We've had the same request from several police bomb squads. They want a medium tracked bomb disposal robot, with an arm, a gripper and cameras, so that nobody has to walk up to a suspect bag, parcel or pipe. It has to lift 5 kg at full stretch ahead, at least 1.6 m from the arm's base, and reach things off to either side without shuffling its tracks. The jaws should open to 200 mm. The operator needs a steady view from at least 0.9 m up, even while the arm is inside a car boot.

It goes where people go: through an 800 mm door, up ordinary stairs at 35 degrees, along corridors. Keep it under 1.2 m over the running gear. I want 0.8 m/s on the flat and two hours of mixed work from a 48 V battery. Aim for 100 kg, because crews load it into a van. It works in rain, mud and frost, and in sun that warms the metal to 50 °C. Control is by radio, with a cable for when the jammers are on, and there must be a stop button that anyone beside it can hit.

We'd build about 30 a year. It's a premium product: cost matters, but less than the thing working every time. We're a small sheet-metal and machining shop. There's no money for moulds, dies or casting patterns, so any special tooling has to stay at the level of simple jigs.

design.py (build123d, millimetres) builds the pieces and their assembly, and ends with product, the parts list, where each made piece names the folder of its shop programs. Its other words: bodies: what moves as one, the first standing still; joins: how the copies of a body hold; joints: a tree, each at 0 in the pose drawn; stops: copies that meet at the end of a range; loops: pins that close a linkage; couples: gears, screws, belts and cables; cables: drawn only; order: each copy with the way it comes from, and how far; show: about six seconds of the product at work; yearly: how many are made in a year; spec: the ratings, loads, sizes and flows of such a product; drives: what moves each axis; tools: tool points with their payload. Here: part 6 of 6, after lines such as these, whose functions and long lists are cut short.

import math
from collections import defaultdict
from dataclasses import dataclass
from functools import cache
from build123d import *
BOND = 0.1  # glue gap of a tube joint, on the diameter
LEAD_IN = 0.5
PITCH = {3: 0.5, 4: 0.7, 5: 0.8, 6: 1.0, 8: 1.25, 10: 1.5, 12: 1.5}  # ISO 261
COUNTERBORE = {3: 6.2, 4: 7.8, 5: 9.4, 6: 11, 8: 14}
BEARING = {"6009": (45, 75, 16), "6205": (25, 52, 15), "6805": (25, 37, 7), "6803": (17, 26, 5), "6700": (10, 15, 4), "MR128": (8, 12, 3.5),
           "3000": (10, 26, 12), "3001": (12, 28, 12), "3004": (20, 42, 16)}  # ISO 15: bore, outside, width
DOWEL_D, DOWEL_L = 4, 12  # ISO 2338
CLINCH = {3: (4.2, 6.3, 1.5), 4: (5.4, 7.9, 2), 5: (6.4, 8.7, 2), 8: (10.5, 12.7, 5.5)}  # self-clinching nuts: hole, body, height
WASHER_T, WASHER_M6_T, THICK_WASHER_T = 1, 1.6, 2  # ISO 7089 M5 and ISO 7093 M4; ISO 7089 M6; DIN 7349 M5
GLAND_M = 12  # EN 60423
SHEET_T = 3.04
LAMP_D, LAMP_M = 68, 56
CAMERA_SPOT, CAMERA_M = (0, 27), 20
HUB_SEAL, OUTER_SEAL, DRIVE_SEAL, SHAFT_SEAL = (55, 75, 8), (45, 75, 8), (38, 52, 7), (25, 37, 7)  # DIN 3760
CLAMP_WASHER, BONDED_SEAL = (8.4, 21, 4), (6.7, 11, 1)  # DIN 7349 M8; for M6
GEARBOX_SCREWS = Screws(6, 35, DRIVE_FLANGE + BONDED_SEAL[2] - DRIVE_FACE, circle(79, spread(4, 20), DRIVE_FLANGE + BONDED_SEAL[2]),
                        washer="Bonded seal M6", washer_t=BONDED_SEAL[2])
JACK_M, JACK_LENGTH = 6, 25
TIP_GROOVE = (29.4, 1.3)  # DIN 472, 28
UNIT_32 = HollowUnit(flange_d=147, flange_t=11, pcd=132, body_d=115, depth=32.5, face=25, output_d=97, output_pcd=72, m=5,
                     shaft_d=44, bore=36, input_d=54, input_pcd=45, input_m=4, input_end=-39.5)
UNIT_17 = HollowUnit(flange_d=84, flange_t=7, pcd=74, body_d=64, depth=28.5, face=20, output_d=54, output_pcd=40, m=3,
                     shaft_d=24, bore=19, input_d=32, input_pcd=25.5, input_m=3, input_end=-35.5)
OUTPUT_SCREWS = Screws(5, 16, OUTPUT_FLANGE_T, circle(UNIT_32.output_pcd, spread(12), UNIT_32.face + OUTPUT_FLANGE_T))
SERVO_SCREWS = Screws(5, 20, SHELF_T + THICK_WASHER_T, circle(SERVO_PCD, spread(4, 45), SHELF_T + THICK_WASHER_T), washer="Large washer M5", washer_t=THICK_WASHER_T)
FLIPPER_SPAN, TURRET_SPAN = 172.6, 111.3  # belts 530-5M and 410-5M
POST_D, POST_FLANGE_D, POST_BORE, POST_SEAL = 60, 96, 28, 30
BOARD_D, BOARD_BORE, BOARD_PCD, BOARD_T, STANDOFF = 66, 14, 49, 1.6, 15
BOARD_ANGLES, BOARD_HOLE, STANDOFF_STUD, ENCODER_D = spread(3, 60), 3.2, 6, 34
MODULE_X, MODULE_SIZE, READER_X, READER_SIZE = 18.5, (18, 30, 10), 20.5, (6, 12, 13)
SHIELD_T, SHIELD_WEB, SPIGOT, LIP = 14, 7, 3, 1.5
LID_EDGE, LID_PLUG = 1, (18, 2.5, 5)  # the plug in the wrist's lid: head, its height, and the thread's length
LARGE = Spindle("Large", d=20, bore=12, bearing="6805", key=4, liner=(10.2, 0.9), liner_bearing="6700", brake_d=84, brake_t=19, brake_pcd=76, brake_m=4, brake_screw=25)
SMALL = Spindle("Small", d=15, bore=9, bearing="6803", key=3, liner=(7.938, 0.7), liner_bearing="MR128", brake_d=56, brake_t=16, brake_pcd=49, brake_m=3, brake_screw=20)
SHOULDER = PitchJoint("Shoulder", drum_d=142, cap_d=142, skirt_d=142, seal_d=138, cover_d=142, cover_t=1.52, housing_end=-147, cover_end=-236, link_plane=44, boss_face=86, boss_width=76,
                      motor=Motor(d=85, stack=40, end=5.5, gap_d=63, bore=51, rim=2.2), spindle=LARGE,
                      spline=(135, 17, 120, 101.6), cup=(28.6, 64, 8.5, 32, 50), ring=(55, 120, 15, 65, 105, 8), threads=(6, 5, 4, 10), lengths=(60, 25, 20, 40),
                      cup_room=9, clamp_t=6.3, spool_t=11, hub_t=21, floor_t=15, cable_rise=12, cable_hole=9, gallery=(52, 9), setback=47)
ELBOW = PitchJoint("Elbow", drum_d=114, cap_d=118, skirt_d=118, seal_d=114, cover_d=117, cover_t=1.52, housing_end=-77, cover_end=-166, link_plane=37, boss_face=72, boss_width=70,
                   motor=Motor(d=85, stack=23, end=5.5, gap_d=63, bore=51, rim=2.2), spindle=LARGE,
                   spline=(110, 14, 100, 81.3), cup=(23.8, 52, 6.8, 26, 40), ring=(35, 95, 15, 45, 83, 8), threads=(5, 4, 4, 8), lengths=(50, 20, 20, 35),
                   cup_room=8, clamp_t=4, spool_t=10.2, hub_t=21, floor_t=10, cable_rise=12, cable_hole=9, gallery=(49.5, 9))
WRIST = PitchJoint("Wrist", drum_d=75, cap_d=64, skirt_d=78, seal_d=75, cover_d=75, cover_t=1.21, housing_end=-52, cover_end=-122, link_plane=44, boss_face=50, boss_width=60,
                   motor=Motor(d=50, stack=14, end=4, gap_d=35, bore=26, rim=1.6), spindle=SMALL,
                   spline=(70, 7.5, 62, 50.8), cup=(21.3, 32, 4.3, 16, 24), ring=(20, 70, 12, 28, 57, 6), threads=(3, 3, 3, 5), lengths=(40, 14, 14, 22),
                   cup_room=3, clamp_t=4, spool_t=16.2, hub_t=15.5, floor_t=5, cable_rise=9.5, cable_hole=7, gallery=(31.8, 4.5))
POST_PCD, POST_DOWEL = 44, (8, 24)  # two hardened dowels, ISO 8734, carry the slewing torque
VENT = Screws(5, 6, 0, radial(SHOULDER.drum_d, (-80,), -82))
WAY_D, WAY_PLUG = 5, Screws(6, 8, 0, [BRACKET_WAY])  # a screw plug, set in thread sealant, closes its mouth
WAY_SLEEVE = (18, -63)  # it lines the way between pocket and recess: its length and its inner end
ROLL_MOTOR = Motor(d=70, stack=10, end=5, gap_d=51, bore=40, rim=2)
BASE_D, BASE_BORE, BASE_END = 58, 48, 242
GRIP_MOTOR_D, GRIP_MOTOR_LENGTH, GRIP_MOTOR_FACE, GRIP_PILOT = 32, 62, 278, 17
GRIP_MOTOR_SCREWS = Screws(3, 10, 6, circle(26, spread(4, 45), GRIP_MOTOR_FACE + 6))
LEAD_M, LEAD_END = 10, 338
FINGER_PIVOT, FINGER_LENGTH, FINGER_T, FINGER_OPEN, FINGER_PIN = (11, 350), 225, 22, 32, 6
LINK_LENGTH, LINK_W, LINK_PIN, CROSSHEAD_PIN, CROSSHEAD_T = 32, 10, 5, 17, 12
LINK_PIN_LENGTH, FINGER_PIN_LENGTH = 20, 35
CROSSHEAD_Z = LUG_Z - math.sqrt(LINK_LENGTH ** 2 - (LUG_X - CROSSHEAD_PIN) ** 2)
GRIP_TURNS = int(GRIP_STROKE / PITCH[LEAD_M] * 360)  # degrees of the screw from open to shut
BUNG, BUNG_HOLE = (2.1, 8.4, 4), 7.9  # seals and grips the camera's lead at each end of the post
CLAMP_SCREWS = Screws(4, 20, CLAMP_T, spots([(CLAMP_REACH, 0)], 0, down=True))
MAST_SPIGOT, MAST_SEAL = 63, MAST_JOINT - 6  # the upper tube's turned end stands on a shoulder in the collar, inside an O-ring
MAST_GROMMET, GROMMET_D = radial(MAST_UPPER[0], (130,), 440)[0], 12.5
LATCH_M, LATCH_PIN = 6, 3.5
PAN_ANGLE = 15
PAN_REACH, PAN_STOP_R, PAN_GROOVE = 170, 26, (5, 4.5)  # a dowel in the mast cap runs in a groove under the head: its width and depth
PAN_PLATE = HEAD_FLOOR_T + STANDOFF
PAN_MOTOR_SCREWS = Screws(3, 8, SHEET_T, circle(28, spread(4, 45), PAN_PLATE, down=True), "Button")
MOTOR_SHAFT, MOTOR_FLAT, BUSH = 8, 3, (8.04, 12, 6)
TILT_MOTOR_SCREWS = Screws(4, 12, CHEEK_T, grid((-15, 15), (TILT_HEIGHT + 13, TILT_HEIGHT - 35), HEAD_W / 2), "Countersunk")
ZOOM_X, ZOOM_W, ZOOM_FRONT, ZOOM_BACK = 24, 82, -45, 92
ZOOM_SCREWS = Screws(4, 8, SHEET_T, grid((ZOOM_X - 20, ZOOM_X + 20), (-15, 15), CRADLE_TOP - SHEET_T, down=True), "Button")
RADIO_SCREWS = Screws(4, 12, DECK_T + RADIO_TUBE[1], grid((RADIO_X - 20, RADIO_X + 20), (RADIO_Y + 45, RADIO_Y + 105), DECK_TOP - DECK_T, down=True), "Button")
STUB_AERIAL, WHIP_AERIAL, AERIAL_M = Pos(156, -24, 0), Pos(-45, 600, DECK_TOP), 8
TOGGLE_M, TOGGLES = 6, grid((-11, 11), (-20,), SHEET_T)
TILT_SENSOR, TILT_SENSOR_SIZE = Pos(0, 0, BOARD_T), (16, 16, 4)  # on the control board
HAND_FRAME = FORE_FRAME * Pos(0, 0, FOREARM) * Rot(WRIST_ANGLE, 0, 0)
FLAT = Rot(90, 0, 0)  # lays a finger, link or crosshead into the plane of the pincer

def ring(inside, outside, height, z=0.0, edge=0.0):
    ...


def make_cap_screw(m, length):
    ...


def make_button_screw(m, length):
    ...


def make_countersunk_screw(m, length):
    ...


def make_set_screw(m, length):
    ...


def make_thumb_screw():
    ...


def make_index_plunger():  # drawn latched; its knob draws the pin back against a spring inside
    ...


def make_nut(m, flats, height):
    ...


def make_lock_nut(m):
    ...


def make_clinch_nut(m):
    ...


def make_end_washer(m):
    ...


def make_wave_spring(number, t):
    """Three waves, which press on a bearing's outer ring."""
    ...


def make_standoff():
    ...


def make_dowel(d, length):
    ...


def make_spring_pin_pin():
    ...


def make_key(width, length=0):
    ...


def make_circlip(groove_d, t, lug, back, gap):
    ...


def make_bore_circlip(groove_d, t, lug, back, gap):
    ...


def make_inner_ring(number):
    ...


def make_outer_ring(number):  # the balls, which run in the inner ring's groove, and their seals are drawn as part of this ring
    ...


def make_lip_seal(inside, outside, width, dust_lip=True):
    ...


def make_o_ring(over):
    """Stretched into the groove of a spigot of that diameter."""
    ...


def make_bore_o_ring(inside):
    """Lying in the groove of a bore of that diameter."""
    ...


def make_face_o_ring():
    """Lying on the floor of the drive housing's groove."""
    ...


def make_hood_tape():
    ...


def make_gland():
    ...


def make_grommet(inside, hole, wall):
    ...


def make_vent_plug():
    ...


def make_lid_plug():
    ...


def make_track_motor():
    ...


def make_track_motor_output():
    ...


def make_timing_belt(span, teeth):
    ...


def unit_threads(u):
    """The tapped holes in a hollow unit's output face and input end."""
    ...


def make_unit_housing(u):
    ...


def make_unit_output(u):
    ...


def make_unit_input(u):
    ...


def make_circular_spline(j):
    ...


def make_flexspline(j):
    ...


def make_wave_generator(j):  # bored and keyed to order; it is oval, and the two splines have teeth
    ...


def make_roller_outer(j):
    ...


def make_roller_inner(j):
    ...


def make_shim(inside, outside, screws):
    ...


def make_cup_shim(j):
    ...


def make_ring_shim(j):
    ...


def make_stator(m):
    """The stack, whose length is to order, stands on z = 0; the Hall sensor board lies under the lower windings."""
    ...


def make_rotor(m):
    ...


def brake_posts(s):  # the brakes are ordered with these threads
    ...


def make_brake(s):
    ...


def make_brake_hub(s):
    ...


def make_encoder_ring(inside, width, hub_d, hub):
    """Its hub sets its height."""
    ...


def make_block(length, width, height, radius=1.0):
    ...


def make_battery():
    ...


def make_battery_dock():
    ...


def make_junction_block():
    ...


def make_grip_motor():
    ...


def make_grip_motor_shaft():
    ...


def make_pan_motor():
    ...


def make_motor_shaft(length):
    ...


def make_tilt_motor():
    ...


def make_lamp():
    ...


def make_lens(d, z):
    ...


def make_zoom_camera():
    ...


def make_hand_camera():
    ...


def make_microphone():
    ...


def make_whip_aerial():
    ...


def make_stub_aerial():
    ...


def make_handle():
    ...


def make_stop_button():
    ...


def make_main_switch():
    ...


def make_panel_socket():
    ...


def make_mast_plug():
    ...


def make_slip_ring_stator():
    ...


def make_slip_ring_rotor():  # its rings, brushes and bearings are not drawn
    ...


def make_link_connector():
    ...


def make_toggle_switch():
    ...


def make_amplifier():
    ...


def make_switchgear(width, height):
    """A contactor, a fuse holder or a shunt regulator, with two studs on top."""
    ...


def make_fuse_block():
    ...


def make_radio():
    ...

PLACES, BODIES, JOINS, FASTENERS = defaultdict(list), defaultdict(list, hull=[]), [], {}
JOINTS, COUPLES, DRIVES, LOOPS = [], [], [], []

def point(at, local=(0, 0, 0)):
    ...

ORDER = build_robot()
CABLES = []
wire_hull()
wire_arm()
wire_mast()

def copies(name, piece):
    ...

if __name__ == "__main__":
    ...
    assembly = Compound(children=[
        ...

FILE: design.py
        *copies("Washer M6", ring(6.4, 12, WASHER_M6_T)),  # Washer M6
        *copies("Dowel", make_dowel(DOWEL_D, DOWEL_L)),  # Dowel
        *copies("Set screw M6x10", make_set_screw(6, 10)),  # Set screw M6x10
        *copies("Bearing 6805 inner ring", make_inner_ring("6805")),  # Bearing 6805 inner ring
        *copies("Bearing 6805 outer ring", make_outer_ring("6805")),  # Bearing 6805 outer ring
        *copies("Shaft seal", make_lip_seal(*SHAFT_SEAL, dust_lip=False)),  # Shaft seal
        *copies("Slip ring stator", make_slip_ring_stator()),  # Slip ring stator
        *copies("Slip ring rotor", make_slip_ring_rotor()),  # Slip ring rotor
        *copies("Turret timing belt", make_timing_belt(TURRET_SPAN, 82)),  # Turret timing belt
        *copies("Turret O-ring", make_o_ring(POST_FLANGE_D)),  # Turret O-ring
        *copies("Post dowel", make_dowel(*POST_DOWEL)),  # Post dowel
        *copies("Turret shim", make_shim(UNIT_32.shaft_d + 5, POST_FLANGE_D, OUTPUT_SCREWS)),  # Turret shim
        *copies("Bearing 6205 inner ring", make_inner_ring("6205")),  # Bearing 6205 inner ring
        *copies("Bearing 6205 outer ring", make_outer_ring("6205")),  # Bearing 6205 outer ring
        *copies("Circlip 25", make_circlip(23.9, 1.2, 4.4, 3, 4)),  # Circlip 25
        *copies("Drive seal", make_lip_seal(*DRIVE_SEAL)),  # Drive seal
        *copies("Drive O-ring", make_face_o_ring()),  # Drive O-ring
        *copies("Clamp washer M8", ring(*CLAMP_WASHER)),  # Clamp washer M8
        *copies("Bonded seal M6", ring(*BONDED_SEAL)),  # Bonded seal M6
        *copies("Track motor", make_track_motor()),  # Track motor
        *copies("Track motor output", make_track_motor_output()),  # Track motor output
        *copies("Jack screw", make_set_screw(JACK_M, JACK_LENGTH)),  # Jack screw
        *copies("End washer M8", make_end_washer(8)),  # End washer M8
        *copies("Bearing 6009 inner ring", make_inner_ring("6009")),  # Bearing 6009 inner ring
        *copies("Bearing 6009 outer ring", make_outer_ring("6009")),  # Bearing 6009 outer ring
        *copies("Hub seal", make_lip_seal(*HUB_SEAL)),  # Hub seal
        *copies("Outer hub seal", make_lip_seal(*OUTER_SEAL)),  # Outer hub seal
        *copies("Circlip 45", make_circlip(42.5, 1.75, 6.7, 4.7, 5.6)),  # Circlip 45
        *copies("Lock nut M5", make_lock_nut(5)),  # Lock nut M5
        *copies("Bearing 3001 inner ring", make_inner_ring("3001")),  # Bearing 3001 inner ring
        *copies("Bearing 3001 outer ring", make_outer_ring("3001")),  # Bearing 3001 outer ring
        *copies("Bore circlip 28", make_bore_circlip(TIP_GROOVE[0], 1.2, 4.8, 2.9, 5.4)),  # Bore circlip 28
        *copies("End washer M6", make_end_washer(6)),  # End washer M6
        *copies("Washer M5", ring(5.3, 10, WASHER_T)),  # Washer M5
        *copies("Spring pin", make_spring_pin_pin()),  # Spring pin
        *copies("Clinch nut M3", make_clinch_nut(3)),  # Clinch nut M3
        *copies("Servo amplifier", make_amplifier()),  # Servo amplifier
        *copies("Contactor", make_switchgear(44, 50)),  # Contactor
        *copies("Fuse", make_switchgear(24, 26)),  # Fuse
        *copies("Fuse block", make_fuse_block()),  # Fuse block
        *copies("Shunt regulator", make_switchgear(26, 30)),  # Shunt regulator
        *copies("Standoff", make_standoff()),  # Standoff
        *copies("Tilt sensor", make_block(*TILT_SENSOR_SIZE)),  # Tilt sensor
        *copies("Battery dock", make_battery_dock()),  # Battery dock
        *copies("Lamp", make_lamp()),  # Lamp
        *copies("Lamp lens", make_lens(LAMP_D - 3, 1.5)),  # Lamp lens
        *copies("Lamp nut", ring(LAMP_M, 63, 6)),  # Lamp nut
        *copies("Clinch nut M5", make_clinch_nut(5)),  # Clinch nut M5
        *copies("Handle", make_handle()),  # Handle
        *copies("Lock nut M4", make_lock_nut(4)),  # Lock nut M4
        *copies("Video aerial", make_stub_aerial()),  # Video aerial
        *copies("Nut M8", make_nut(8, 13, 4)),  # Nut M8
        *copies("Radio", make_radio()),  # Radio
        *copies("Stop button", make_stop_button()),  # Stop button
        *copies("Panel nut M22", make_nut(22, 26, 5)),  # Panel nut M22
        *copies("Whip aerial", make_whip_aerial()),  # Whip aerial
        *copies("Main switch", make_main_switch()),  # Main switch
        *copies("Toggle switch", make_toggle_switch()),  # Toggle switch
        *copies("Panel nut M6", make_nut(TOGGLE_M, 9, 2)),  # Panel nut M6
        *copies("Mast socket", make_panel_socket()),  # Mast socket
        *copies("Mast plug", make_mast_plug()),  # Mast plug
        *copies("Mast O-ring", make_bore_o_ring(MAST_SPIGOT + BOND)),  # Mast O-ring
        *copies("Index plunger", make_index_plunger()),  # Index plunger
        *copies("Grommet", make_grommet(5, GROMMET_D, 2.5)),  # Grommet
        *copies("Thumb screw", make_thumb_screw()),  # Thumb screw
        *copies("Bearing 3004 inner ring", make_inner_ring("3004")),  # Bearing 3004 inner ring
        *copies("Bearing 3004 outer ring", make_outer_ring("3004")),  # Bearing 3004 outer ring
        *copies("Large washer M4", ring(4.3, 12, WASHER_T)),  # Large washer M4
        *copies("Gland", make_gland()),  # Gland
        *copies("Junction block", make_junction_block()),  # Junction block
        *copies("Circlip 20", make_circlip(19, 1.2, 4, 2.6, 3.6)),  # Circlip 20
        *copies("Pan motor", make_pan_motor()),  # Pan motor
        *copies("Pan motor shaft", make_motor_shaft(20)),  # Pan motor shaft
        *copies("Set screw M4x8", make_set_screw(4, 8)),  # Set screw M4x8
        *copies("Tilt bush", ring(*BUSH)),  # Tilt bush
        *copies("Hood tape", make_hood_tape()),  # Hood tape
        *copies("Tilt motor", make_tilt_motor()),  # Tilt motor
        *copies("Tilt motor shaft", make_motor_shaft(15)),  # Tilt motor shaft
        *copies("Zoom camera", make_zoom_camera()),  # Zoom camera
        *copies("Zoom camera window", make_lens(ZOOM_W - 14, 8)),  # Zoom camera window
        *copies("Blanking plug", ring(0, COUNTERBORE[8] + 0.4, 8, -8, LEAD_IN)),  # Blanking plug
        *copies("Vent plug", make_vent_plug()),  # Vent plug
        *copies("Nut M5", make_nut(5, 8, 2.7)),  # Nut M5
        *copies("Lid plug", make_lid_plug()),  # Lid plug
        *copies("Bracket plug", make_set_screw(WAY_PLUG.m, WAY_PLUG.length)),  # Bracket plug
        *copies("Link connector", make_link_connector()),  # Link connector
        *copies("Large wave spring", make_wave_spring("6805", 0.3)),  # Large wave spring
        *copies("Bearing 6700 inner ring", make_inner_ring("6700")),  # Bearing 6700 inner ring
        *copies("Bearing 6700 outer ring", make_outer_ring("6700")),  # Bearing 6700 outer ring
        *copies("Shoulder stator", make_stator(SHOULDER.motor)),  # Shoulder stator
        *copies("Shoulder rotor", make_rotor(SHOULDER.motor)),  # Shoulder rotor
        *copies("Shoulder O-ring", make_o_ring(SHOULDER.shield_d)),  # Shoulder O-ring
        *copies("Shoulder hub O-ring", make_o_ring(SHOULDER.seal_d)),  # Shoulder hub O-ring
        *copies("Key 4", make_key(4)),  # Key 4
        *copies("Shoulder wave generator", make_wave_generator(SHOULDER)),  # Shoulder wave generator
        *copies("Shoulder circular spline", make_circular_spline(SHOULDER)),  # Shoulder circular spline
        *copies("Shoulder cup shim", make_cup_shim(SHOULDER)),  # Shoulder cup shim
        *copies("Shoulder flexspline", make_flexspline(SHOULDER)),  # Shoulder flexspline
        *copies("Shoulder ring shim", make_ring_shim(SHOULDER)),  # Shoulder ring shim
        *copies("Shoulder roller bearing outer ring", make_roller_outer(SHOULDER)),  # Shoulder roller bearing outer ring
        *copies("Shoulder roller bearing inner ring", make_roller_inner(SHOULDER)),  # Shoulder roller bearing inner ring
        *copies("Large brake", make_brake(LARGE)),  # Large brake
        *copies("Large brake hub", make_brake_hub(LARGE)),  # Large brake hub
        *copies("Large motor encoder ring", make_encoder_ring(LARGE.d, 6, LARGE.d + 8, 2)),  # Large motor encoder ring
        *copies("Large output encoder ring", make_encoder_ring(BEARING[LARGE.liner_bearing][0], 4, LARGE.liner_d + 1.2, 1)),  # Large output encoder ring
        *copies("Servo module", make_block(*MODULE_SIZE)),  # Servo module
        *copies("Encoder reader", make_block(*READER_SIZE)),  # Encoder reader
        *copies("Elbow stator", make_stator(ELBOW.motor)),  # Elbow stator
        *copies("Elbow rotor", make_rotor(ELBOW.motor)),  # Elbow rotor
        *copies("Elbow O-ring", make_o_ring(ELBOW.shield_d)),  # Elbow O-ring
        *copies("Elbow hub O-ring", make_o_ring(ELBOW.seal_d)),  # Elbow hub O-ring
        *copies("Elbow wave generator", make_wave_generator(ELBOW)),  # Elbow wave generator
        *copies("Elbow circular spline", make_circular_spline(ELBOW)),  # Elbow circular spline
        *copies("Elbow cup shim", make_cup_shim(ELBOW)),  # Elbow cup shim
        *copies("Elbow flexspline", make_flexspline(ELBOW)),  # Elbow flexspline
        *copies("Elbow ring shim", make_ring_shim(ELBOW)),  # Elbow ring shim
        *copies("Elbow roller bearing outer ring", make_roller_outer(ELBOW)),  # Elbow roller bearing outer ring
        *copies("Elbow roller bearing inner ring", make_roller_inner(ELBOW)),  # Elbow roller bearing inner ring
        *copies("Bearing 6803 inner ring", make_inner_ring("6803")),  # Bearing 6803 inner ring
        *copies("Bearing 6803 outer ring", make_outer_ring("6803")),  # Bearing 6803 outer ring
        *copies("Wrist stator", make_stator(WRIST.motor)),  # Wrist stator
        *copies("Wrist rotor", make_rotor(WRIST.motor)),  # Wrist rotor
        *copies("Lead sleeve", ring(2.5, WRIST.gallery[1], SHIELD_T, -SHIELD_T)),  # Lead sleeve
        *copies("Cable sleeve", ring(4, WRIST.gallery[1], SHIELD_T, -SHIELD_T)),  # Cable sleeve
        *copies("Way sleeve", ring(4, WAY_D, *WAY_SLEEVE)),  # Way sleeve
        *copies("Small wave spring", make_wave_spring("6803", 0.2)),  # Small wave spring
        *copies("Bearing MR128 inner ring", make_inner_ring("MR128")),  # Bearing MR128 inner ring
        *copies("Bearing MR128 outer ring", make_outer_ring("MR128")),  # Bearing MR128 outer ring
        *copies("Wrist O-ring", make_o_ring(WRIST.shield_d)),  # Wrist O-ring
        *copies("Wrist hub O-ring", make_o_ring(WRIST.seal_d)),  # Wrist hub O-ring
        *copies("Key 3", make_key(3)),  # Key 3
        *copies("Wrist wave generator", make_wave_generator(WRIST)),  # Wrist wave generator
        *copies("Wrist circular spline", make_circular_spline(WRIST)),  # Wrist circular spline
        *copies("Wrist cup shim", make_cup_shim(WRIST)),  # Wrist cup shim
        *copies("Wrist flexspline", make_flexspline(WRIST)),  # Wrist flexspline
        *copies("Wrist ring shim", make_ring_shim(WRIST)),  # Wrist ring shim
        *copies("Wrist roller bearing outer ring", make_roller_outer(WRIST)),  # Wrist roller bearing outer ring
        *copies("Wrist roller bearing inner ring", make_roller_inner(WRIST)),  # Wrist roller bearing inner ring
        *copies("Small brake", make_brake(SMALL)),  # Small brake
        *copies("Small brake hub", make_brake_hub(SMALL)),  # Small brake hub
        *copies("Small motor encoder ring", make_encoder_ring(SMALL.d, 6, SMALL.d + 8, 2)),  # Small motor encoder ring
        *copies("Small output encoder ring", make_encoder_ring(BEARING[SMALL.liner_bearing][0], 4, SMALL.liner_d + 1.2, 1)),  # Small output encoder ring
        *copies("Gland plug", ring(0, 6.5, 36, 10, LEAD_IN)),  # Gland plug
        *copies("Reducer 17 housing", make_unit_housing(UNIT_17)),  # Reducer 17 housing
        *copies("Reducer 17 output", make_unit_output(UNIT_17)),  # Reducer 17 output
        *copies("Reducer 17 input", make_unit_input(UNIT_17)),  # Reducer 17 input

        *copies("Roll stator", make_stator(ROLL_MOTOR)),  # Roll stator
        *copies("Roll rotor", make_rotor(ROLL_MOTOR)),  # Roll rotor
        *copies("Hand O-ring", make_o_ring(BASE_D)),  # Hand O-ring
        *copies("Grip motor", make_grip_motor()),  # Grip motor
        *copies("Grip motor shaft", make_grip_motor_shaft()),  # Grip motor shaft
        *copies("Bearing 3000 inner ring", make_inner_ring("3000")),  # Bearing 3000 inner ring
        *copies("Bearing 3000 outer ring", make_outer_ring("3000")),  # Bearing 3000 outer ring
        *copies("Link pin", make_dowel(LINK_PIN, LINK_PIN_LENGTH)),  # Link pin
        *copies("Finger pin", make_dowel(FINGER_PIN, FINGER_PIN_LENGTH)),  # Finger pin
        *copies("Cable bung", ring(*BUNG, -BUNG[2])),  # Cable bung
        *copies("Microphone", make_microphone()),  # Microphone
        *copies("Hand camera", make_hand_camera()),  # Hand camera
        *copies("Hand camera lens", make_lens(24, -3)),  # Hand camera lens
        *copies("Hand camera light", make_lens(24, -3)),  # Hand camera light
        *copies("Battery", make_battery()),  # Battery
        *copies("Button screw M3x8", make_button_screw(3, 8)),  # Button screw M3x8
        *copies("Button screw M4x6", make_button_screw(4, 6)),  # Button screw M4x6
        *copies("Button screw M4x8", make_button_screw(4, 8)),  # Button screw M4x8
        *copies("Button screw M4x10", make_button_screw(4, 10)),  # Button screw M4x10
        *copies("Button screw M4x12", make_button_screw(4, 12)),  # Button screw M4x12
        *copies("Button screw M4x16", make_button_screw(4, 16)),  # Button screw M4x16
        *copies("Button screw M5x10", make_button_screw(5, 10)),  # Button screw M5x10
        *copies("Button screw M6x20", make_button_screw(6, 20)),  # Button screw M6x20
        *copies("Button screw M6x25", make_button_screw(6, 25)),  # Button screw M6x25
        *copies("Cap screw M3x10", make_cap_screw(3, 10)),  # Cap screw M3x10
        *copies("Cap screw M3x12", make_cap_screw(3, 12)),  # Cap screw M3x12
        *copies("Cap screw M3x14", make_cap_screw(3, 14)),  # Cap screw M3x14
        *copies("Cap screw M3x20", make_cap_screw(3, 20)),  # Cap screw M3x20
        *copies("Cap screw M3x22", make_cap_screw(3, 22)),  # Cap screw M3x22
        *copies("Cap screw M3x25", make_cap_screw(3, 25)),  # Cap screw M3x25
        *copies("Cap screw M3x40", make_cap_screw(3, 40)),  # Cap screw M3x40
        *copies("Cap screw M4x10", make_cap_screw(4, 10)),  # Cap screw M4x10
        *copies("Cap screw M4x16", make_cap_screw(4, 16)),  # Cap screw M4x16
        *copies("Cap screw M4x20", make_cap_screw(4, 20)),  # Cap screw M4x20
        *copies("Cap screw M4x25", make_cap_screw(4, 25)),  # Cap screw M4x25
        *copies("Cap screw M4x35", make_cap_screw(4, 35)),  # Cap screw M4x35
        *copies("Cap screw M5x10", make_cap_screw(5, 10)),  # Cap screw M5x10
        *copies("Cap screw M5x14", make_cap_screw(5, 14)),  # Cap screw M5x14
        *copies("Cap screw M5x16", make_cap_screw(5, 16)),  # Cap screw M5x16
        *copies("Cap screw M5x20", make_cap_screw(5, 20)),  # Cap screw M5x20
        *copies("Cap screw M5x40", make_cap_screw(5, 40)),  # Cap screw M5x40
        *copies("Cap screw M5x50", make_cap_screw(5, 50)),  # Cap screw M5x50
        *copies("Cap screw M5x75", make_cap_screw(5, 75)),  # Cap screw M5x75
        *copies("Cap screw M6x16", make_cap_screw(6, 16)),  # Cap screw M6x16
        *copies("Cap screw M6x25", make_cap_screw(6, 25)),  # Cap screw M6x25
        *copies("Cap screw M6x35", make_cap_screw(6, 35)),  # Cap screw M6x35
        *copies("Cap screw M6x60", make_cap_screw(6, 60)),  # Cap screw M6x60
        *copies("Cap screw M8x20", make_cap_screw(8, 20)),  # Cap screw M8x20
        *copies("Cap screw M8x25", make_cap_screw(8, 25)),  # Cap screw M8x25
        *copies("Cap screw M8x30", make_cap_screw(8, 30)),  # Cap screw M8x30
        *copies("Cap screw M10x25", make_cap_screw(10, 25)),  # Cap screw M10x25
        *copies("Countersunk screw M3x10", make_countersunk_screw(3, 10)),  # Countersunk screw M3x10
        *copies("Countersunk screw M4x12", make_countersunk_screw(4, 12)),  # Countersunk screw M4x12
        *copies("Stainless button screw M3x12", make_button_screw(3, 12)),  # Stainless button screw M3x12
        *copies("Stainless button screw M4x6", make_button_screw(4, 6)),  # Stainless button screw M4x6
        *copies("Stainless button screw M4x8", make_button_screw(4, 8)),  # Stainless button screw M4x8
        *copies("Stainless button screw M4x10", make_button_screw(4, 10)),  # Stainless button screw M4x10
        *copies("Stainless cap screw M3x20", make_cap_screw(3, 20)),  # Stainless cap screw M3x20
        *copies("Stainless cap screw M4x10", make_cap_screw(4, 10)),  # Stainless cap screw M4x10
        *copies("Stainless cap screw M4x16", make_cap_screw(4, 16)),  # Stainless cap screw M4x16
        *copies("Stainless cap screw M5x16", make_cap_screw(5, 16)),  # Stainless cap screw M5x16
        *copies("Stainless cap screw M6x20", make_cap_screw(6, 20)),  # Stainless cap screw M6x20
        *copies("Stainless cap screw M8x16", make_cap_screw(8, 16)),  # Stainless cap screw M8x16
        *copies("Stainless cap screw M8x20", make_cap_screw(8, 20)),  # Stainless cap screw M8x20
    ])

SHEET_ALLOY, BAR_ALLOY = "aluminium 5052-H32", "aluminium 6061-T6"
HULL_PAINT, ANODISED, HARD_ANODISED = "#2a2b2d paint", "#38393c anodised aluminium", "#38393c hard anodised aluminium"
STANDARD = {"Cap": "ISO4762", "Button": "ISO7380", "Countersunk": "ISO10642"}


def thread(d, pitch, start, end, male=False, at=Pos()):
    return {"male": male, "d": d, "pitch": pitch, "from": point(at, (0, 0, start)), "to": point(at, (0, 0, end))}


def tapped(screws, depth, at=Pos()):
    return [thread(screws.m, PITCH[screws.m], -screws.grip, -screws.grip - depth, at=at * seat) for seat in screws.seats]


MADE_THREADS = {"Lead screw": [thread(LEAD_M, PITCH[LEAD_M], LEAD_END, CROSSHEAD_Z - 3, True)],
                "Crosshead": [thread(LEAD_M, PITCH[LEAD_M], -CROSSHEAD_T / 2, CROSSHEAD_T / 2, at=FLAT)]}


def made(material, finish, *names):
    return {name: {"folder": name.lower().replace(" ", "_"), "material": material, "finish": finish,
                   **({"threads": MADE_THREADS[name]} if name in MADE_THREADS else {})} for name in names}


def bought(what, material, finish, grams, **more):
    return {"bought": what, "material": material, "finish": finish, "grams": grams, **more}


product = {
    "name": "Tracked bomb disposal robot",
    "yearly": 30,
    "pieces": {
        **made(SHEET_ALLOY, HULL_PAINT, "Belly", "Side plate", "Shelf", "Deck", "Glacis", "Front panel", "Skirt", "Track rail", "Flipper plate", "Battery hatch",
               "Radio front", "Radio back", "Right side plate", "Rail web", "Flipper guard", "Panel rib"),
        **made(BAR_ALLOY, HULL_PAINT, "Cross bar", "Flipper hub", "Radio box"),
        **made(SHEET_ALLOY, "aluminium", "Tray", "Battery strap", "Pan plate"),
        **made(BAR_ALLOY, "aluminium", "Bulkhead", "Large pulley", "Turret liner", "Tie bar", "Brake plate", "Shoulder shield", "Elbow shield", "Wrist shield"),
        **made(BAR_ALLOY, "aluminium", "Main wheel", "Flipper wheel"),
        **made(BAR_ALLOY, ANODISED, "Front hub", "Drive housing", "Tension block", "Flipper beam", "Turret housing", "Turret cover", "Turret post",
               "Shoulder housing", "Shoulder carrier", "Elbow housing", "Elbow carrier", "Wrist housing", "Wrist carrier",
               "Arm socket", "Upper arm tube", "Root foot", "Forearm root", "First collar", "Second collar", "Third collar", "Wrist collar", "Middle tube", "Front tube",
               "Wrist bracket", "Roll housing", "Seal ring", "Gripper base", "Gripper neck", "Post foot", "Camera post", "Post clamp", "Mast foot", "Lower mast",
               "Mast collar", "Upper mast", "Mast cap", "Head floor", "Tilt hub"),
        **made(BAR_ALLOY, HARD_ANODISED, "Shoulder hub", "Elbow hub", "Wrist hub"),
        **made(SHEET_ALLOY, ANODISED, "Shoulder lid", "Elbow lid", "Wrist lid", "Motor cheek", "Idle cheek", "Head hood", "Cradle", "Lamp bracket"),
        **made("aluminium 3003-H14", ANODISED, "Shoulder cover", "Elbow cover", "Wrist cover"),
        **made("aluminium 7075-T6", ANODISED, "Front axle", "Rear hub", "Palm", "Finger"),
        **made("aluminium 7075-T6", "aluminium", "Shoulder rotor shaft", "Elbow rotor shaft", "Wrist rotor shaft", "Roll sleeve", "Large spacer", "Small spacer"),
        **made("alloy steel 42CrMo4", "zinc steel", "Drive shaft", "Flipper shaft", "Flipper flange", "Drive flange"),
        **made("alloy steel 42CrMo4", "blackened steel", "Shoulder spool", "Elbow spool", "Wrist spool", "Shoulder clamp ring", "Elbow clamp ring", "Wrist clamp ring"),
        **made("stainless steel 304", "stainless steel", "Shoulder liner", "Elbow liner", "Wrist liner", "Finger link", "Tilt pin", "Tip axle", "Large keeper", "Small keeper",
               "Slip ring dog"),
        **made("stainless steel 420", "stainless steel", "Lead screw"),
        **made("stainless steel 420", "ground steel", "Axle sleeve", "Flange sleeve", "Hub sleeve"),
        **made("phosphor bronze", "bronze", "Crosshead"),
        **made("acetal (POM)", "#2c2c2e plastic", "Belt guide", "Tip wheel"),
        **made("rubber NR", "black rubber", "Finger pad", "Knee pad"),
        **made("rubber EPDM", "black rubber", "Deck gasket", "Hatch gasket", "Shoulder gasket", "Elbow gasket", "Wrist gasket"),
        **made("FR4", "green plastic", "Joint board", "Control board"),
        "Main belt": bought("endless track belt T20 x 1920, 126 wide, with aramid tension cords rated 15 kN, fabric-faced teeth, 40 cleats and two rows of guide horns", "rubber", "black rubber", 3280),
        "Flipper belt": bought("endless track belt T20 x 1080, 60 wide, with aramid tension cords rated 7 kN, fabric-faced teeth, 25 cleats and one row of guide horns", "rubber", "black rubber", 950),
        "Bearing 6205 inner ring": {"bought": "BEARING 6205"},
        "Bearing 6205 outer ring": {"bought": "BEARING 6205"},
        "Bearing 6805 inner ring": {"bought": "BEARING 6805"},
        "Bearing 6805 outer ring": {"bought": "BEARING 6805"},
        "Bearing 6803 inner ring": {"bought": "BEARING 6803"},
        "Bearing 6803 outer ring": {"bought": "BEARING 6803"},
        "Bearing 6009 inner ring": bought("ball bearing 6009-2RS C3, 45 x 75 x 16", "bearing steel", "steel", 75),
        "Bearing 6009 outer ring": bought("ball bearing 6009-2RS C3, 45 x 75 x 16", "bearing steel", "steel", 170),
        "Bearing 6700 inner ring": bought("ball bearing 6700-2RS, 10 x 15 x 4", "bearing steel", "steel", 0.6),
        "Bearing 6700 outer ring": bought("ball bearing 6700-2RS, 10 x 15 x 4", "bearing steel", "steel", 1.3),
        "Bearing MR128 inner ring": bought("ball bearing MR128-ZZ, 8 x 12 x 3.5", "bearing steel", "steel", 0.3),
        "Bearing MR128 outer ring": bought("ball bearing MR128-ZZ, 8 x 12 x 3.5", "bearing steel", "steel", 0.7),
        "Large wave spring": bought("bearing preload wave washer 31.5 x 36.5 x 0.3, three waves, 3.5 high when free", "spring steel", "blackened steel", 0.6, flexible=True),
        "Small wave spring": bought("bearing preload wave washer 20.5 x 25.5 x 0.2, three waves, 2.8 high when free", "spring steel", "blackened steel", 0.3, flexible=True),
        "Bearing 3000 inner ring": bought("double-row angular contact ball bearing 3000-2RS, 10 x 26 x 12", "bearing steel", "steel", 8),
        "Bearing 3000 outer ring": bought("double-row angular contact ball bearing 3000-2RS, 10 x 26 x 12", "bearing steel", "steel", 16),
        "Bearing 3001 inner ring": bought("double-row angular contact ball bearing 3001-2RS, 12 x 28 x 12", "bearing steel", "steel", 9),
        "Bearing 3001 outer ring": bought("double-row angular contact ball bearing 3001-2RS, 12 x 28 x 12", "bearing steel", "steel", 19),
        "Bearing 3004 inner ring": bought("double-row angular contact ball bearing 3004-2RS, 20 x 42 x 16", "bearing steel", "steel", 30),
        "Bearing 3004 outer ring": bought("double-row angular contact ball bearing 3004-2RS, 20 x 42 x 16", "bearing steel", "steel", 60),
        "Track motor": bought("brushless gear motor 48 V 600 W with spring brake and encoder, right-angle planetary gearbox 40 to 1, 68 N m, hollow output 25", "aluminium, steel and copper", "black paint", 5200, threads=tapped(GEARBOX_SCREWS, 14)),
        "Track motor output": bought("brushless gear motor 48 V 600 W with spring brake and encoder, right-angle planetary gearbox 40 to 1, 68 N m, hollow output 25", "alloy steel", "steel", 300),
        "Servo motor": bought("servo motor 60 mm, 48 V 200 W, 0.64 N m, with spring brake and multi-turn encoder", "aluminium, steel and copper", "black paint", 1240, threads=tapped(SERVO_SCREWS, 9)),
        "Servo shaft": bought("servo motor 60 mm, 48 V 200 W, 0.64 N m, with spring brake and multi-turn encoder", "steel", "steel", 60),
        "Small pulley": bought("timing pulley HTD 5M, 18 teeth, for 9 mm belt, bore 14 with keyway", "aluminium", "aluminium", 13),
        "Flipper timing belt": bought("timing belt HTD 530-5M-9", "rubber", "black rubber", 17),
        "Turret timing belt": bought("timing belt HTD 410-5M-9", "rubber", "black rubber", 13),
        "Reducer 32 housing": bought("strain wave reducer, light high-torque hollow unit SHG-32-160, 160 to 1, 178 N m, bore 36", "alloy steel", "grey steel", 2400),
        "Reducer 32 output": bought("strain wave reducer, light high-torque hollow unit SHG-32-160, 160 to 1, 178 N m, bore 36", "bearing steel", "bright steel", 850, threads=tapped(unit_threads(UNIT_32)[0], 9)),
        "Reducer 32 input": bought("strain wave reducer, light high-torque hollow unit SHG-32-160, 160 to 1, 178 N m, bore 36", "alloy steel", "bright steel", 400, threads=tapped(unit_threads(UNIT_32)[1], 6.5)),
        "Reducer 17 housing": bought("strain wave reducer, light hollow unit 17, 100 to 1, 24 N m, bore 19", "alloy steel", "grey steel", 490),
        "Reducer 17 output": bought("strain wave reducer, light hollow unit 17, 100 to 1, 24 N m, bore 19", "bearing steel", "bright steel", 190, threads=tapped(unit_threads(UNIT_17)[0], 5.8)),
        "Reducer 17 input": bought("strain wave reducer, light hollow unit 17, 100 to 1, 24 N m, bore 19", "alloy steel", "bright steel", 120, threads=tapped(unit_threads(UNIT_17)[1], 6.5)),
        "Shoulder circular spline": bought("strain wave reducer, high-torque cup set CSG-40-160, 160 to 1, 382 N m", "cast iron", "grey steel", 850),
        "Shoulder flexspline": bought("strain wave reducer, high-torque cup set CSG-40-160, 160 to 1, 382 N m", "alloy steel", "bright steel", 340),
        "Shoulder wave generator": bought("strain wave reducer, high-torque cup set CSG-40-160, 160 to 1, 382 N m", "bearing steel", "bright steel", 510),
        "Shoulder stator": bought("frameless torque motor 85 x 40, bore 51, 48 V, 3.9 N m, Hall sensors", "laminated steel and copper", "copper", 730),
        "Shoulder rotor": bought("frameless torque motor 85 x 40, bore 51, 48 V, 3.9 N m, Hall sensors", "steel ring with neodymium magnets", "nickel", 330),
        "Shoulder roller bearing outer ring": bought("sealed crossed roller bearing 55 x 120 x 15 with through holes in both rings", "bearing steel", "ground steel", 631),
        "Shoulder roller bearing inner ring": bought("sealed crossed roller bearing 55 x 120 x 15 with through holes in both rings", "bearing steel", "ground steel", 369),
        "Shoulder cup shim": bought("diamond-coated friction shim 0.2 thick, for a size 40 cup", "spring steel", "nickel", 2.6),
        "Shoulder ring shim": bought("diamond-coated friction shim 0.2 thick, for a ring of bore 55", "spring steel", "nickel", 3),
        "Elbow circular spline": bought("strain wave reducer, high-torque cup set CSG-32-160, 160 to 1, 178 N m", "cast iron", "grey steel", 445),
        "Elbow flexspline": bought("strain wave reducer, high-torque cup set CSG-32-160, 160 to 1, 178 N m", "alloy steel", "bright steel", 178),
        "Elbow wave generator": bought("strain wave reducer, high-torque cup set CSG-32-160, 160 to 1, 178 N m", "bearing steel", "bright steel", 267),
        "Elbow stator": bought("frameless torque motor 85 x 23, bore 51, 48 V, 2.4 N m, Hall sensors", "laminated steel and copper", "copper", 464),
        "Elbow rotor": bought("frameless torque motor 85 x 23, bore 51, 48 V, 2.4 N m, Hall sensors", "steel ring with neodymium magnets", "nickel", 191),
        "Elbow roller bearing outer ring": bought("sealed crossed roller bearing 35 x 95 x 15 with through holes in both rings", "bearing steel", "ground steel", 371),
        "Elbow roller bearing inner ring": bought("sealed crossed roller bearing 35 x 95 x 15 with through holes in both rings", "bearing steel", "ground steel", 249),
        "Elbow cup shim": bought("diamond-coated friction shim 0.2 thick, for a size 32 cup", "spring steel", "nickel", 1.7),
        "Elbow ring shim": bought("diamond-coated friction shim 0.2 thick, for a ring of bore 35", "spring steel", "nickel", 2),
        "Wrist circular spline": bought("strain wave reducer, high-torque cup set CSG-20-160, 160 to 1, 52 N m", "cast iron", "grey steel", 130),
        "Wrist flexspline": bought("strain wave reducer, high-torque cup set CSG-20-160, 160 to 1, 52 N m", "alloy steel", "bright steel", 56),
        "Wrist wave generator": bought("strain wave reducer, high-torque cup set CSG-20-160, 160 to 1, 52 N m", "bearing steel", "bright steel", 84),
        "Wrist stator": bought("frameless torque motor 50 x 14, bore 26, 48 V, 0.42 N m, Hall sensors", "laminated steel and copper", "copper", 114),
        "Wrist rotor": bought("frameless torque motor 50 x 14, bore 26, 48 V, 0.42 N m, Hall sensors", "steel ring with neodymium magnets", "nickel", 49),
        "Wrist roller bearing outer ring": bought("sealed crossed roller bearing 20 x 70 x 12 with through holes in both rings", "bearing steel", "ground steel", 205),
        "Wrist roller bearing inner ring": bought("sealed crossed roller bearing 20 x 70 x 12 with through holes in both rings", "bearing steel", "ground steel", 85),
        "Wrist cup shim": bought("diamond-coated friction shim 0.2 thick, for a size 20 cup", "spring steel", "nickel", 0.6),
        "Wrist ring shim": bought("diamond-coated friction shim 0.2 thick, for a ring of bore 20", "spring steel", "nickel", 1),
        "Turret shim": bought("diamond-coated friction shim 0.2 thick, for the output of a size 32 unit", "spring steel", "nickel", 8),
        "Roll stator": bought("frameless torque motor 70 x 10, bore 40, 48 V, 0.75 N m, Hall sensors", "laminated steel and copper", "copper", 170),
        "Roll rotor": bought("frameless torque motor 70 x 10, bore 40, 48 V, 0.75 N m, Hall sensors", "steel ring with neodymium magnets", "nickel", 62),
        "Large brake": bought("slim spring-applied brake 4 N m, 48 V 15 W, bore 20, 84 x 19", "mild steel S235", "zinc steel", 520, threads=tapped(brake_posts(LARGE), STANDOFF_STUD + 1)),
        "Large brake hub": bought("slim spring-applied brake 4 N m, 48 V 15 W, bore 20, 84 x 19", "steel", "blackened steel", 60),
        "Large motor encoder ring": bought("magnetic encoder ring 34, bore 20, incremental", "steel", "blackened steel", 24),
        "Large output encoder ring": bought("magnetic encoder ring 34, bore 10, absolute 18 bit", "steel", "blackened steel", 20),
        "Small brake": bought("slim spring-applied brake 0.6 N m, 48 V 6 W, bore 15, 56 x 16", "mild steel S235", "zinc steel", 165, threads=tapped(brake_posts(SMALL), STANDOFF_STUD + 1)),
        "Small brake hub": bought("slim spring-applied brake 0.6 N m, 48 V 6 W, bore 15, 56 x 16", "steel", "blackened steel", 30),
        "Small motor encoder ring": bought("magnetic encoder ring 34, bore 15, incremental", "steel", "blackened steel", 24),
        "Small output encoder ring": bought("magnetic encoder ring 34, bore 8, absolute 18 bit", "steel", "blackened steel", 20),
        "Encoder reader": bought("two-track magnetic encoder read head, 5 V", "plastic", "black plastic", 3),
        "Servo module": bought("solder-in servo drive module 60 V 15 A, 30 A peak, CANopen, with brake output and safe torque off", "aluminium and FR4", "aluminium", 18),
        "Tilt sensor": bought("solder-in tilt sensor module with gyroscopes, 0.5 degrees, 3.3 V", "plastic", "black plastic", 2),
        "Grip motor": bought("brushless flat motor 48 V 20 W with built-in CAN driver, terminator and planetary gearbox 32 mm, 60 rpm, 2.5 N m", "steel", "steel", 250, threads=tapped(GRIP_MOTOR_SCREWS, 5, Pos(0, 0, -GRIP_MOTOR_FACE))),
        "Grip motor shaft": bought("brushless flat motor 48 V 20 W with built-in CAN driver, terminator and planetary gearbox 32 mm, 60 rpm, 2.5 N m", "steel", "steel", 5),
        "Pan motor": bought("planetary gear motor 36 mm, 48 V 10 W, 12 rpm, 3 N m, with built-in RS-485 driver and absolute encoder on its output", "steel", "steel", 410, threads=tapped(PAN_MOTOR_SCREWS, 7, Pos(0, 0, -PAN_PLATE - SHEET_T))),
        "Pan motor shaft": bought("planetary gear motor 36 mm, 48 V 10 W, 12 rpm, 3 N m, with built-in RS-485 driver and absolute encoder on its output", "steel", "steel", 11),
        "Tilt motor": bought("worm gear motor 58 x 40, 48 V 15 W, 10 rpm, 3.5 N m, with built-in RS-485 driver and absolute encoder on its output", "zinc and steel", "zinc steel", 390, threads=tapped(TILT_MOTOR_SCREWS, 7)),
        "Tilt motor shaft": bought("worm gear motor 58 x 40, 48 V 15 W, 10 rpm, 3.5 N m, with built-in RS-485 driver and absolute encoder on its output", "steel", "steel", 10),
        "Tilt bush": bought("plain bush 8 x 12 x 6, oiled bronze", "sintered bronze", "bronze", 3),
        "Hub seal": bought("lip seal with dust lip DIN 3760 AS 55 x 75 x 8", "rubber NBR", "black rubber", 26),
        "Outer hub seal": bought("lip seal with dust lip DIN 3760 AS 45 x 75 x 8", "rubber NBR", "black rubber", 36),
        "Drive seal": bought("lip seal with dust lip DIN 3760 AS 38 x 52 x 7", "rubber NBR", "black rubber", 13),
        "Shaft seal": bought("lip seal DIN 3760 A 25 x 37 x 7", "rubber NBR", "black rubber", 7),
        "Turret O-ring": bought("O-ring 93 x 1.5", "rubber NBR", "black rubber", 1),
        "Drive O-ring": bought("O-ring 112 x 2.5", "rubber NBR", "black rubber", 2),
        "Shoulder O-ring": bought("O-ring 135 x 1.5", "rubber NBR", "black rubber", 1),
        "Elbow O-ring": bought("O-ring 110 x 1.5", "rubber NBR", "black rubber", 1),
        "Wrist O-ring": bought("O-ring 69 x 1.5", "rubber NBR", "black rubber", 1),
        "Shoulder hub O-ring": bought("O-ring 135 x 1.5, PTFE coated", "rubber NBR", "black rubber", 1),
        "Elbow hub O-ring": bought("O-ring 110 x 1.5, PTFE coated", "rubber NBR", "black rubber", 1),
        "Wrist hub O-ring": bought("O-ring 72 x 1.5, PTFE coated", "rubber NBR", "black rubber", 1),
        "Hand O-ring": bought("O-ring 55 x 1.5", "rubber NBR", "black rubber", 1),
        "Mast O-ring": bought("O-ring 63 x 1.5", "rubber NBR", "black rubber", 1),
        "Hood tape": bought("self-adhesive closed-cell foam tape 6.35 x 1", "rubber EPDM", "black rubber", 1),
        "Key 8": bought("parallel key DIN 6885 A 8 x 7 x 40", "steel C45", "steel", 17),
        "Long key 8": bought("parallel key DIN 6885 A 8 x 7 x 63", "steel C45", "steel", 27),
        "Slotted shim": bought("slotted laminated shim for M6, 20 x 16.5, 2 thick, peeled to its gap", "stainless steel 304", "stainless steel", 2),
        "Key 4": bought("parallel key DIN 6885 A 4 x 4 x 12", "steel C45", "steel", 1.4),
        "Key 3": bought("parallel key DIN 6885 A 3 x 3 x 8", "steel C45", "steel", 0.5),
        "Circlip 45": bought("shaft circlip DIN 471 45 x 1.75, groove 42.5 x 1.85", "spring steel", "blackened steel", 7.5),
        "Circlip 20": bought("shaft circlip DIN 471 20 x 1.2, groove 19 x 1.3", "spring steel", "blackened steel", 1.3),
        "Circlip 25": bought("shaft circlip DIN 471 25 x 1.2, groove 23.9 x 1.3", "spring steel", "blackened steel", 1.9),
        "Spring pin": bought("slotted spring pin ISO 8752 5 x 20, heavy duty, 17.54 kN", "spring steel", "blackened steel", 1.82),
        "Bore circlip 28": bought("bore circlip DIN 472 28 x 1.2, groove 29.4 x 1.3", "spring steel", "blackened steel", 1.8),
        "Junction block": bought("plug-in junction block, 12 poles, 5 A", "PA6", "green plastic", 9),
        "End washer M6": bought("thick washer 6.4 x 18 x 3", "stainless steel 304", "stainless steel", 5),
        "End washer M8": bought("shaft end washer 8.4 x 36 x 3", "stainless steel 304", "stainless steel", 23),
        "Jack screw": {"bought": "ISO4026 M6x25"},
        "Set screw M6x10": {"bought": "ISO4026 M6x10"},
        "Set screw M4x8": {"bought": "ISO4026 M4x8"},
        "Bracket plug": {"bought": "ISO4026 M6x8", "finish": "stainless steel"},
        "Nut M5": {"bought": "ISO4035 M5"},
        "Nut M8": {"bought": "ISO4035 M8"},
        "Link pin": {"bought": "ISO2338 5x20"},
        "Finger pin": {"bought": "ISO2338 6x35"},
        "Dowel": {"bought": "ISO2338 4x12"},
        "Post dowel": bought("hardened dowel pin 8 m6 x 24, steel, ISO 8734", "bearing steel", "ground steel", 9.4),
        "Clinch nut M3": {"bought": "CLINCH M3"},
        "Clinch nut M4": {"bought": "CLINCH M4"},
        "Clinch nut M5": {"bought": "CLINCH M5"},
        "Clinch nut M8": bought("self-clinching nut M8 for a 10.5 hole, hardened steel", "steel", "zinc steel", 3.8, threads=[thread(8, PITCH[8], CLINCH[8][2], -0.9)]),
        "Lock nut M4": {"bought": "ISO10511 M4"},
        "Lock nut M5": {"bought": "ISO7040 M5"},
        "Washer M5": {"bought": "ISO7089 M5", "finish": "stainless steel"},
        "Washer M6": {"bought": "ISO7089 M6", "finish": "stainless steel"},
        "Large washer M4": bought("large or penny washer ISO7093 M4, 12 x 1, zinc steel", "steel", "zinc steel", 0.8),
        "Large washer M5": bought("thick washer DIN 7349 M5, 15 x 2, zinc steel", "steel", "zinc steel", 2.4),
        "Clamp washer M8": bought("thick washer DIN 7349 M8, 21 x 4, hardened to 300 HV, zinc steel", "steel", "zinc steel", 9.1),
        "Bonded seal M6": bought("bonded seal washer M6, 6.7 x 11 x 1, steel with an NBR lip", "steel", "zinc steel", 0.4),
        "Panel nut M20": bought("panel nut M20 x 1, 23 across flats", "brass", "nickel", 5, threads=[thread(CAMERA_M, 1, 0, 4)]),
        "Panel nut M22": bought("fixing nut M22 x 1 of the stop button", "PA6", "black plastic", 2, threads=[thread(22, 1, 0, 5)]),
        "Panel nut M6": bought("fixing nut M6 x 0.75 of a toggle switch", "brass", "nickel", 0.7, threads=[thread(TOGGLE_M, 0.75, 0, 2)]),
        "Lamp nut": bought("lamp ring nut M56 x 1.5, knurled", "PA6", "black plastic", 4, threads=[thread(LAMP_M, 1.5, 0, 6)]),
        "Gland": {"bought": "GLAND M12", "finish": "black plastic"},
        "Grommet": bought("push-in rubber grommet 5 x 12.5", "rubber EPDM", "black rubber", 1),
        "Gland plug": bought("sealing plug 6.5 for a cable gland", "PA6", "black plastic", 1.3),
        "Lead sleeve": bought("silicone sleeve 2.5 x 4.5 x 14", "silicone", "black rubber", 0.2),
        "Cable sleeve": bought("silicone sleeve 4 x 4.5 x 14", "silicone", "black rubber", 0.1),
        "Way sleeve": bought("silicone sleeve 4 x 5 x 18", "silicone", "black rubber", 0.15),
        "Cable bung": bought("rubber cable bung 2 x 8 x 4", "rubber EPDM", "black rubber", 0.3),
        "Blanking plug": bought("rubber blanking plug 14", "rubber EPDM", "#38393c rubber", 1.5),
        "Vent plug": bought("membrane vent plug M5", "stainless steel 304", "stainless steel", 2, threads=[thread(5, 0.8, 0, -VENT.length, True)]),
        "Lid plug": bought("blanking plug M12 x 1.5 with a sealing ring in its 18 mm head", "brass", "nickel", 9, threads=[thread(GLAND_M, PITCH[GLAND_M], 0, -LID_PLUG[2], True)]),
        "Thumb screw": bought("knurled thumb screw M5 x 9", "steel", "blackened steel", 10, threads=[thread(5, 0.8, 9, 0, True)]),
        "Index plunger": bought("index plunger M6, pin 3.5", "stainless steel 304", "blackened steel", 12, threads=[thread(LATCH_M, 1, 6.2, 0.5, True)]),
        "Standoff": bought("hexagon standoff M3 x 15, male and female", "brass", "nickel", 3, threads=[thread(3, 0.5, 0, -STANDOFF_STUD, True), thread(3, 0.5, STANDOFF, STANDOFF - 8)]),
        "Lamp": bought("sealed LED lamp 12 V 6 W, 72 mm, threaded body", "aluminium", "black paint", 95, threads=[thread(LAMP_M, 1.5, 0, -19, True)]),
        "Lamp lens": bought("sealed LED lamp 12 V 6 W, 72 mm, threaded body", "PC", "white plastic", 11),
        "Driving camera": bought("sealed driving camera 12 V 1.5 W, M20 body", "aluminium", "dark grey paint", 35, threads=[thread(CAMERA_M, 1, 0, -26, True)]),
        "Driving camera lens": bought("sealed driving camera 12 V 1.5 W, M20 body", "glass", "clear", 1),
        "Zoom camera": bought("sealed zoom camera 12 V 5 W, RS-485 control, 82 x 82 x 149", "aluminium", "#55565a paint", 720, threads=tapped(ZOOM_SCREWS, 7)),
        "Zoom camera window": bought("sealed zoom camera 12 V 5 W, RS-485 control, 82 x 82 x 149", "glass", "#c8ccd0 plastic", 22),
        "Hand camera": bought("gripper camera with LED light, 12 V 3 W", "aluminium", "#2c2c2e paint", 85, threads=tapped(CLAMP_SCREWS, 9)),
        "Hand camera lens": bought("gripper camera with LED light, 12 V 3 W", "glass", "clear", 3),
        "Hand camera light": bought("gripper camera with LED light, 12 V 3 W", "PC", "clear", 1),
        "Microphone": bought("sealed microphone 12 V", "aluminium", "black paint", 12, threads=tapped(CLAMP_SCREWS, 9)),
        "Whip aerial": bought("whip aerial 433 MHz, M8 stud", "steel and plastic", "black plastic", 60, threads=[thread(AERIAL_M, 1.25, 0, -14, True)]),
        "Video aerial": bought("right-angle stub aerial 2.4 GHz, M8 stud", "brass and plastic", "grey plastic", 30, threads=[thread(AERIAL_M, 1.25, 0, -10, True)]),
        "Handle": bought("bridge handle 96", "aluminium", "aluminium", 30),
        "Stop button": bought("emergency stop button 22 mm, two opening contacts, 60 V 3 A", "PA6", "red plastic", 45, threads=[thread(22, 1, 0, -14, True)]),
        "Main switch": bought("battery isolator switch 60 V 100 A with key", "PA6", "black plastic", 90, threads=[thread(CAMERA_M, 1, 0, -14, True)]),
        "Toggle switch": bought("sealed toggle switch M6, 30 V 3 A", "brass", "nickel", 6, threads=[thread(TOGGLE_M, 0.75, 0, -14, True)]),
        "Tether socket": bought("sealed panel socket M20, 4 poles, for tether and charger", "brass", "nickel", 30, threads=[thread(CAMERA_M, 1, 0, -18, True)]),
        "Mast socket": bought("sealed panel socket M20, 8 poles, IP67", "brass", "nickel", 30, threads=[thread(CAMERA_M, 1, 0, -18, True), thread(22, 1, 3, 14, True)]),
        "Mast plug": bought("sealed cable plug with coupling ring, 8 poles, IP67", "PA6", "black plastic", 25, threads=[thread(22, 1, 5, 14)]),
        "Slip ring stator": bought("capsule slip ring 22 mm with flange 44.5, side lead and flatted rotor, gold contacts, 240 V, 2 rings of 10 A and 8 of 2 A", "aluminium", "black paint", 40),
        "Slip ring rotor": bought("capsule slip ring 22 mm with flange 44.5, side lead and flatted rotor, gold contacts, 240 V, 2 rings of 10 A and 8 of 2 A", "stainless steel 304", "stainless steel", 12),
        "Link connector": bought("in-line push-pull connector, keyed, 2 poles of 10 A and 8 for signals", "brass", "nickel", 24),
        "Servo amplifier": bought("servo amplifier 60 V 20 A, 40 A peak, CANopen, with brake output, safe torque off and a switched terminator", "aluminium", "blue paint", 190),
        "Contactor": bought("DC contactor 60 V 100 A, coil 12 V", "PA6", "black plastic", 220),
        "Fuse": bought("fuse holder with 58 V 50 A bolt-down fuse", "PA6", "black plastic", 50),
        "Fuse block": bought("fuse block with three separate ways, 58 V blade fuses of 5, 10 and 7.5 A", "PA6", "black plastic", 45),
        "Shunt regulator": bought("shunt regulator 57 V with its own resistor, 600 W for 1 s", "aluminium", "aluminium", 95),
        "Battery": bought("slide-in lithium-ion battery pack 48 V 20 Ah, 70 A peak, with protection board and thermistor", "cells in an ABS case", "blue plastic", 5200),
        "Battery dock": bought("blind-mate socket block 60 V 80 A, with floating contacts and a sprung buffer", "PA6-GF30", "black plastic", 140),
        "Radio": bought("IP radio with a serial port, encoders for four video inputs and audio, and an isolated single-pair Ethernet port, 12 V 10 W", "aluminium", "aluminium", 280, threads=tapped(RADIO_SCREWS, 6)),
        **{name: {"bought": f"{STANDARD[s.head]} M{s.m}x{s.length}", "finish": "stainless steel" if name != s.name else "blackened steel"}
           for name, s in FASTENERS.items()},
    },
    "bodies": dict(BODIES),  # the belts run round their wheels, but are listed with the body that carries those
    "joins": JOINS,
    # Each range is the axis's whole travel. The controller keeps the arm off hull, mast and ground, and lowers the flippers before a long reach
    # It also has to stop arm, flippers and tracks short of tipping, at limits still to be set by test; the tilt sensor on its board gives it the slope
    "joints": JOINTS,
    "loops": LOOPS,
    "couples": COUPLES,  # all belts are toothed, so their ratios are exactly 54 to 18, 36 to 36 and 36 to 12, whatever the wheels measure
    "drives": DRIVES,
    "stops": [{"joint": "crosshead", "at": 0, "between": ["Crosshead-1", "Lead screw-1"]},
              {"joint": "grip", "at": GRIP_TURNS, "between": ["Finger pad-1", "Finger pad-2"]},
              *[{"joint": "pan", "at": end - PAN_ANGLE, "between": ["Dowel-3", "Head floor-1"]} for end in (-PAN_REACH, PAN_REACH)]],
    "tools": [{"on": "Palm-1", "at": point(HAND_FRAME, (0, 0, 500)), "payload_kg": 5}],
    # Supply: battery, 48 V 20 Ah with its own protection board, through its dock, the 50 A fuse and the main switch. Every thin lead leaves by the fuse block.
    #   The charger reaches it from the tether socket, through a 5 A fuse and a diode, on the battery's side of the main switch. It also slides out through the hatch.
    # Drive rail, 48 V, 60 A peak for a few seconds: behind the contactor, which closes once a relay has precharged the rail through 10 ohm. A shunt regulator holds it under 57 V.
    #   It feeds the four amplifiers on the tray (tracks 15 A each, 30 A peak; flippers and turret 6 A each), the arm through 7.5 A, and pan and tilt (1.3 A peak) through 2 A.
    # Logic rails, on with the main switch: one 12 V 3.3 A converter for radio, contactor coil and the processor's 3.3 V; a second for lamps and cameras (2.5 A),
    #   with a resettable fuse each for mast and arm. Each joint board makes its own 5 V. The two toggles switch the radio's transmitters off for work on the tether.
    # Track, flipper and turret motors: phases, brake and encoder in one hybrid lead each, to their own amplifier.
    # Shoulder, elbow, wrist and roll: stator and brake leads to the joint's board, whose module drives both and reads both rings.
    # Turret slip ring, between the control board's arm socket and the turret's link connector: 48 V and its return on the two 10 A rings;
    #   12 V, signal ground, CAN high and low, enable, video, its screen and audio on the eight 2 A rings.
    # Arm cable, from board to board through the liners: 48 V on PTFE cores of 1 mm2, from the elbow on 0.75 mm2; CAN, enable, 12 V, video and audio.
    #   Grip motor (0.25 mm2, behind a 2 A fuse), hand camera and microphone plug into the roll's board. Video and audio go on to the radio.
    # CAN is one line, from the last amplifier through the control board to the grip motor, and is terminated in those two. The tether is Ethernet, straight to the radio.
    # Mast cable: 48 V, 12 V, lamp, video, and RS-485 for zoom and focus and for the pan and tilt motors, which have their own drivers and absolute encoders.
    # Stop button: one contact opens the coils of contactor and precharge relay; the other drops the enable line, which takes the torque off every track, flipper
    #   and arm drive and closes its brake. The processor reads both contacts and the drive rail, so it finds a welded contact; it drops the coil too, if the link is lost.
    "cables": CABLES,
    "order": ORDER,
    "show": [
        {"move": {"left track": 180, "right track": 180, "flippers": 40, "pan": -30}, "seconds": 1.0},
        {"move": {"flippers": -15, "pan": -15}, "seconds": 0.6},
        {"move": {"turret": 7, "shoulder": 85, "elbow": -70, "wrist": 5, "tilt": 25}, "seconds": 1.4},
        {"move": {"grip": 2400}, "seconds": 0.7},
        {"move": {"shoulder": 40, "elbow": -65, "wrist": 30, "turret": 60, "roll": 90, "pan": 35, "tilt": 0}, "seconds": 1.4},
        {"move": {"roll": 0, "grip": 0}, "seconds": 0.7},
        {"move": {"turret": 0, "wrist": 0, "pan": 0}, "seconds": 0.7},
        {"move": {"shoulder": 0, "elbow": 0, "flippers": 0}, "seconds": 0.8},
    ],
    "spec": {"grams": 100000, "volts": 48, "run_hours": 2},
}
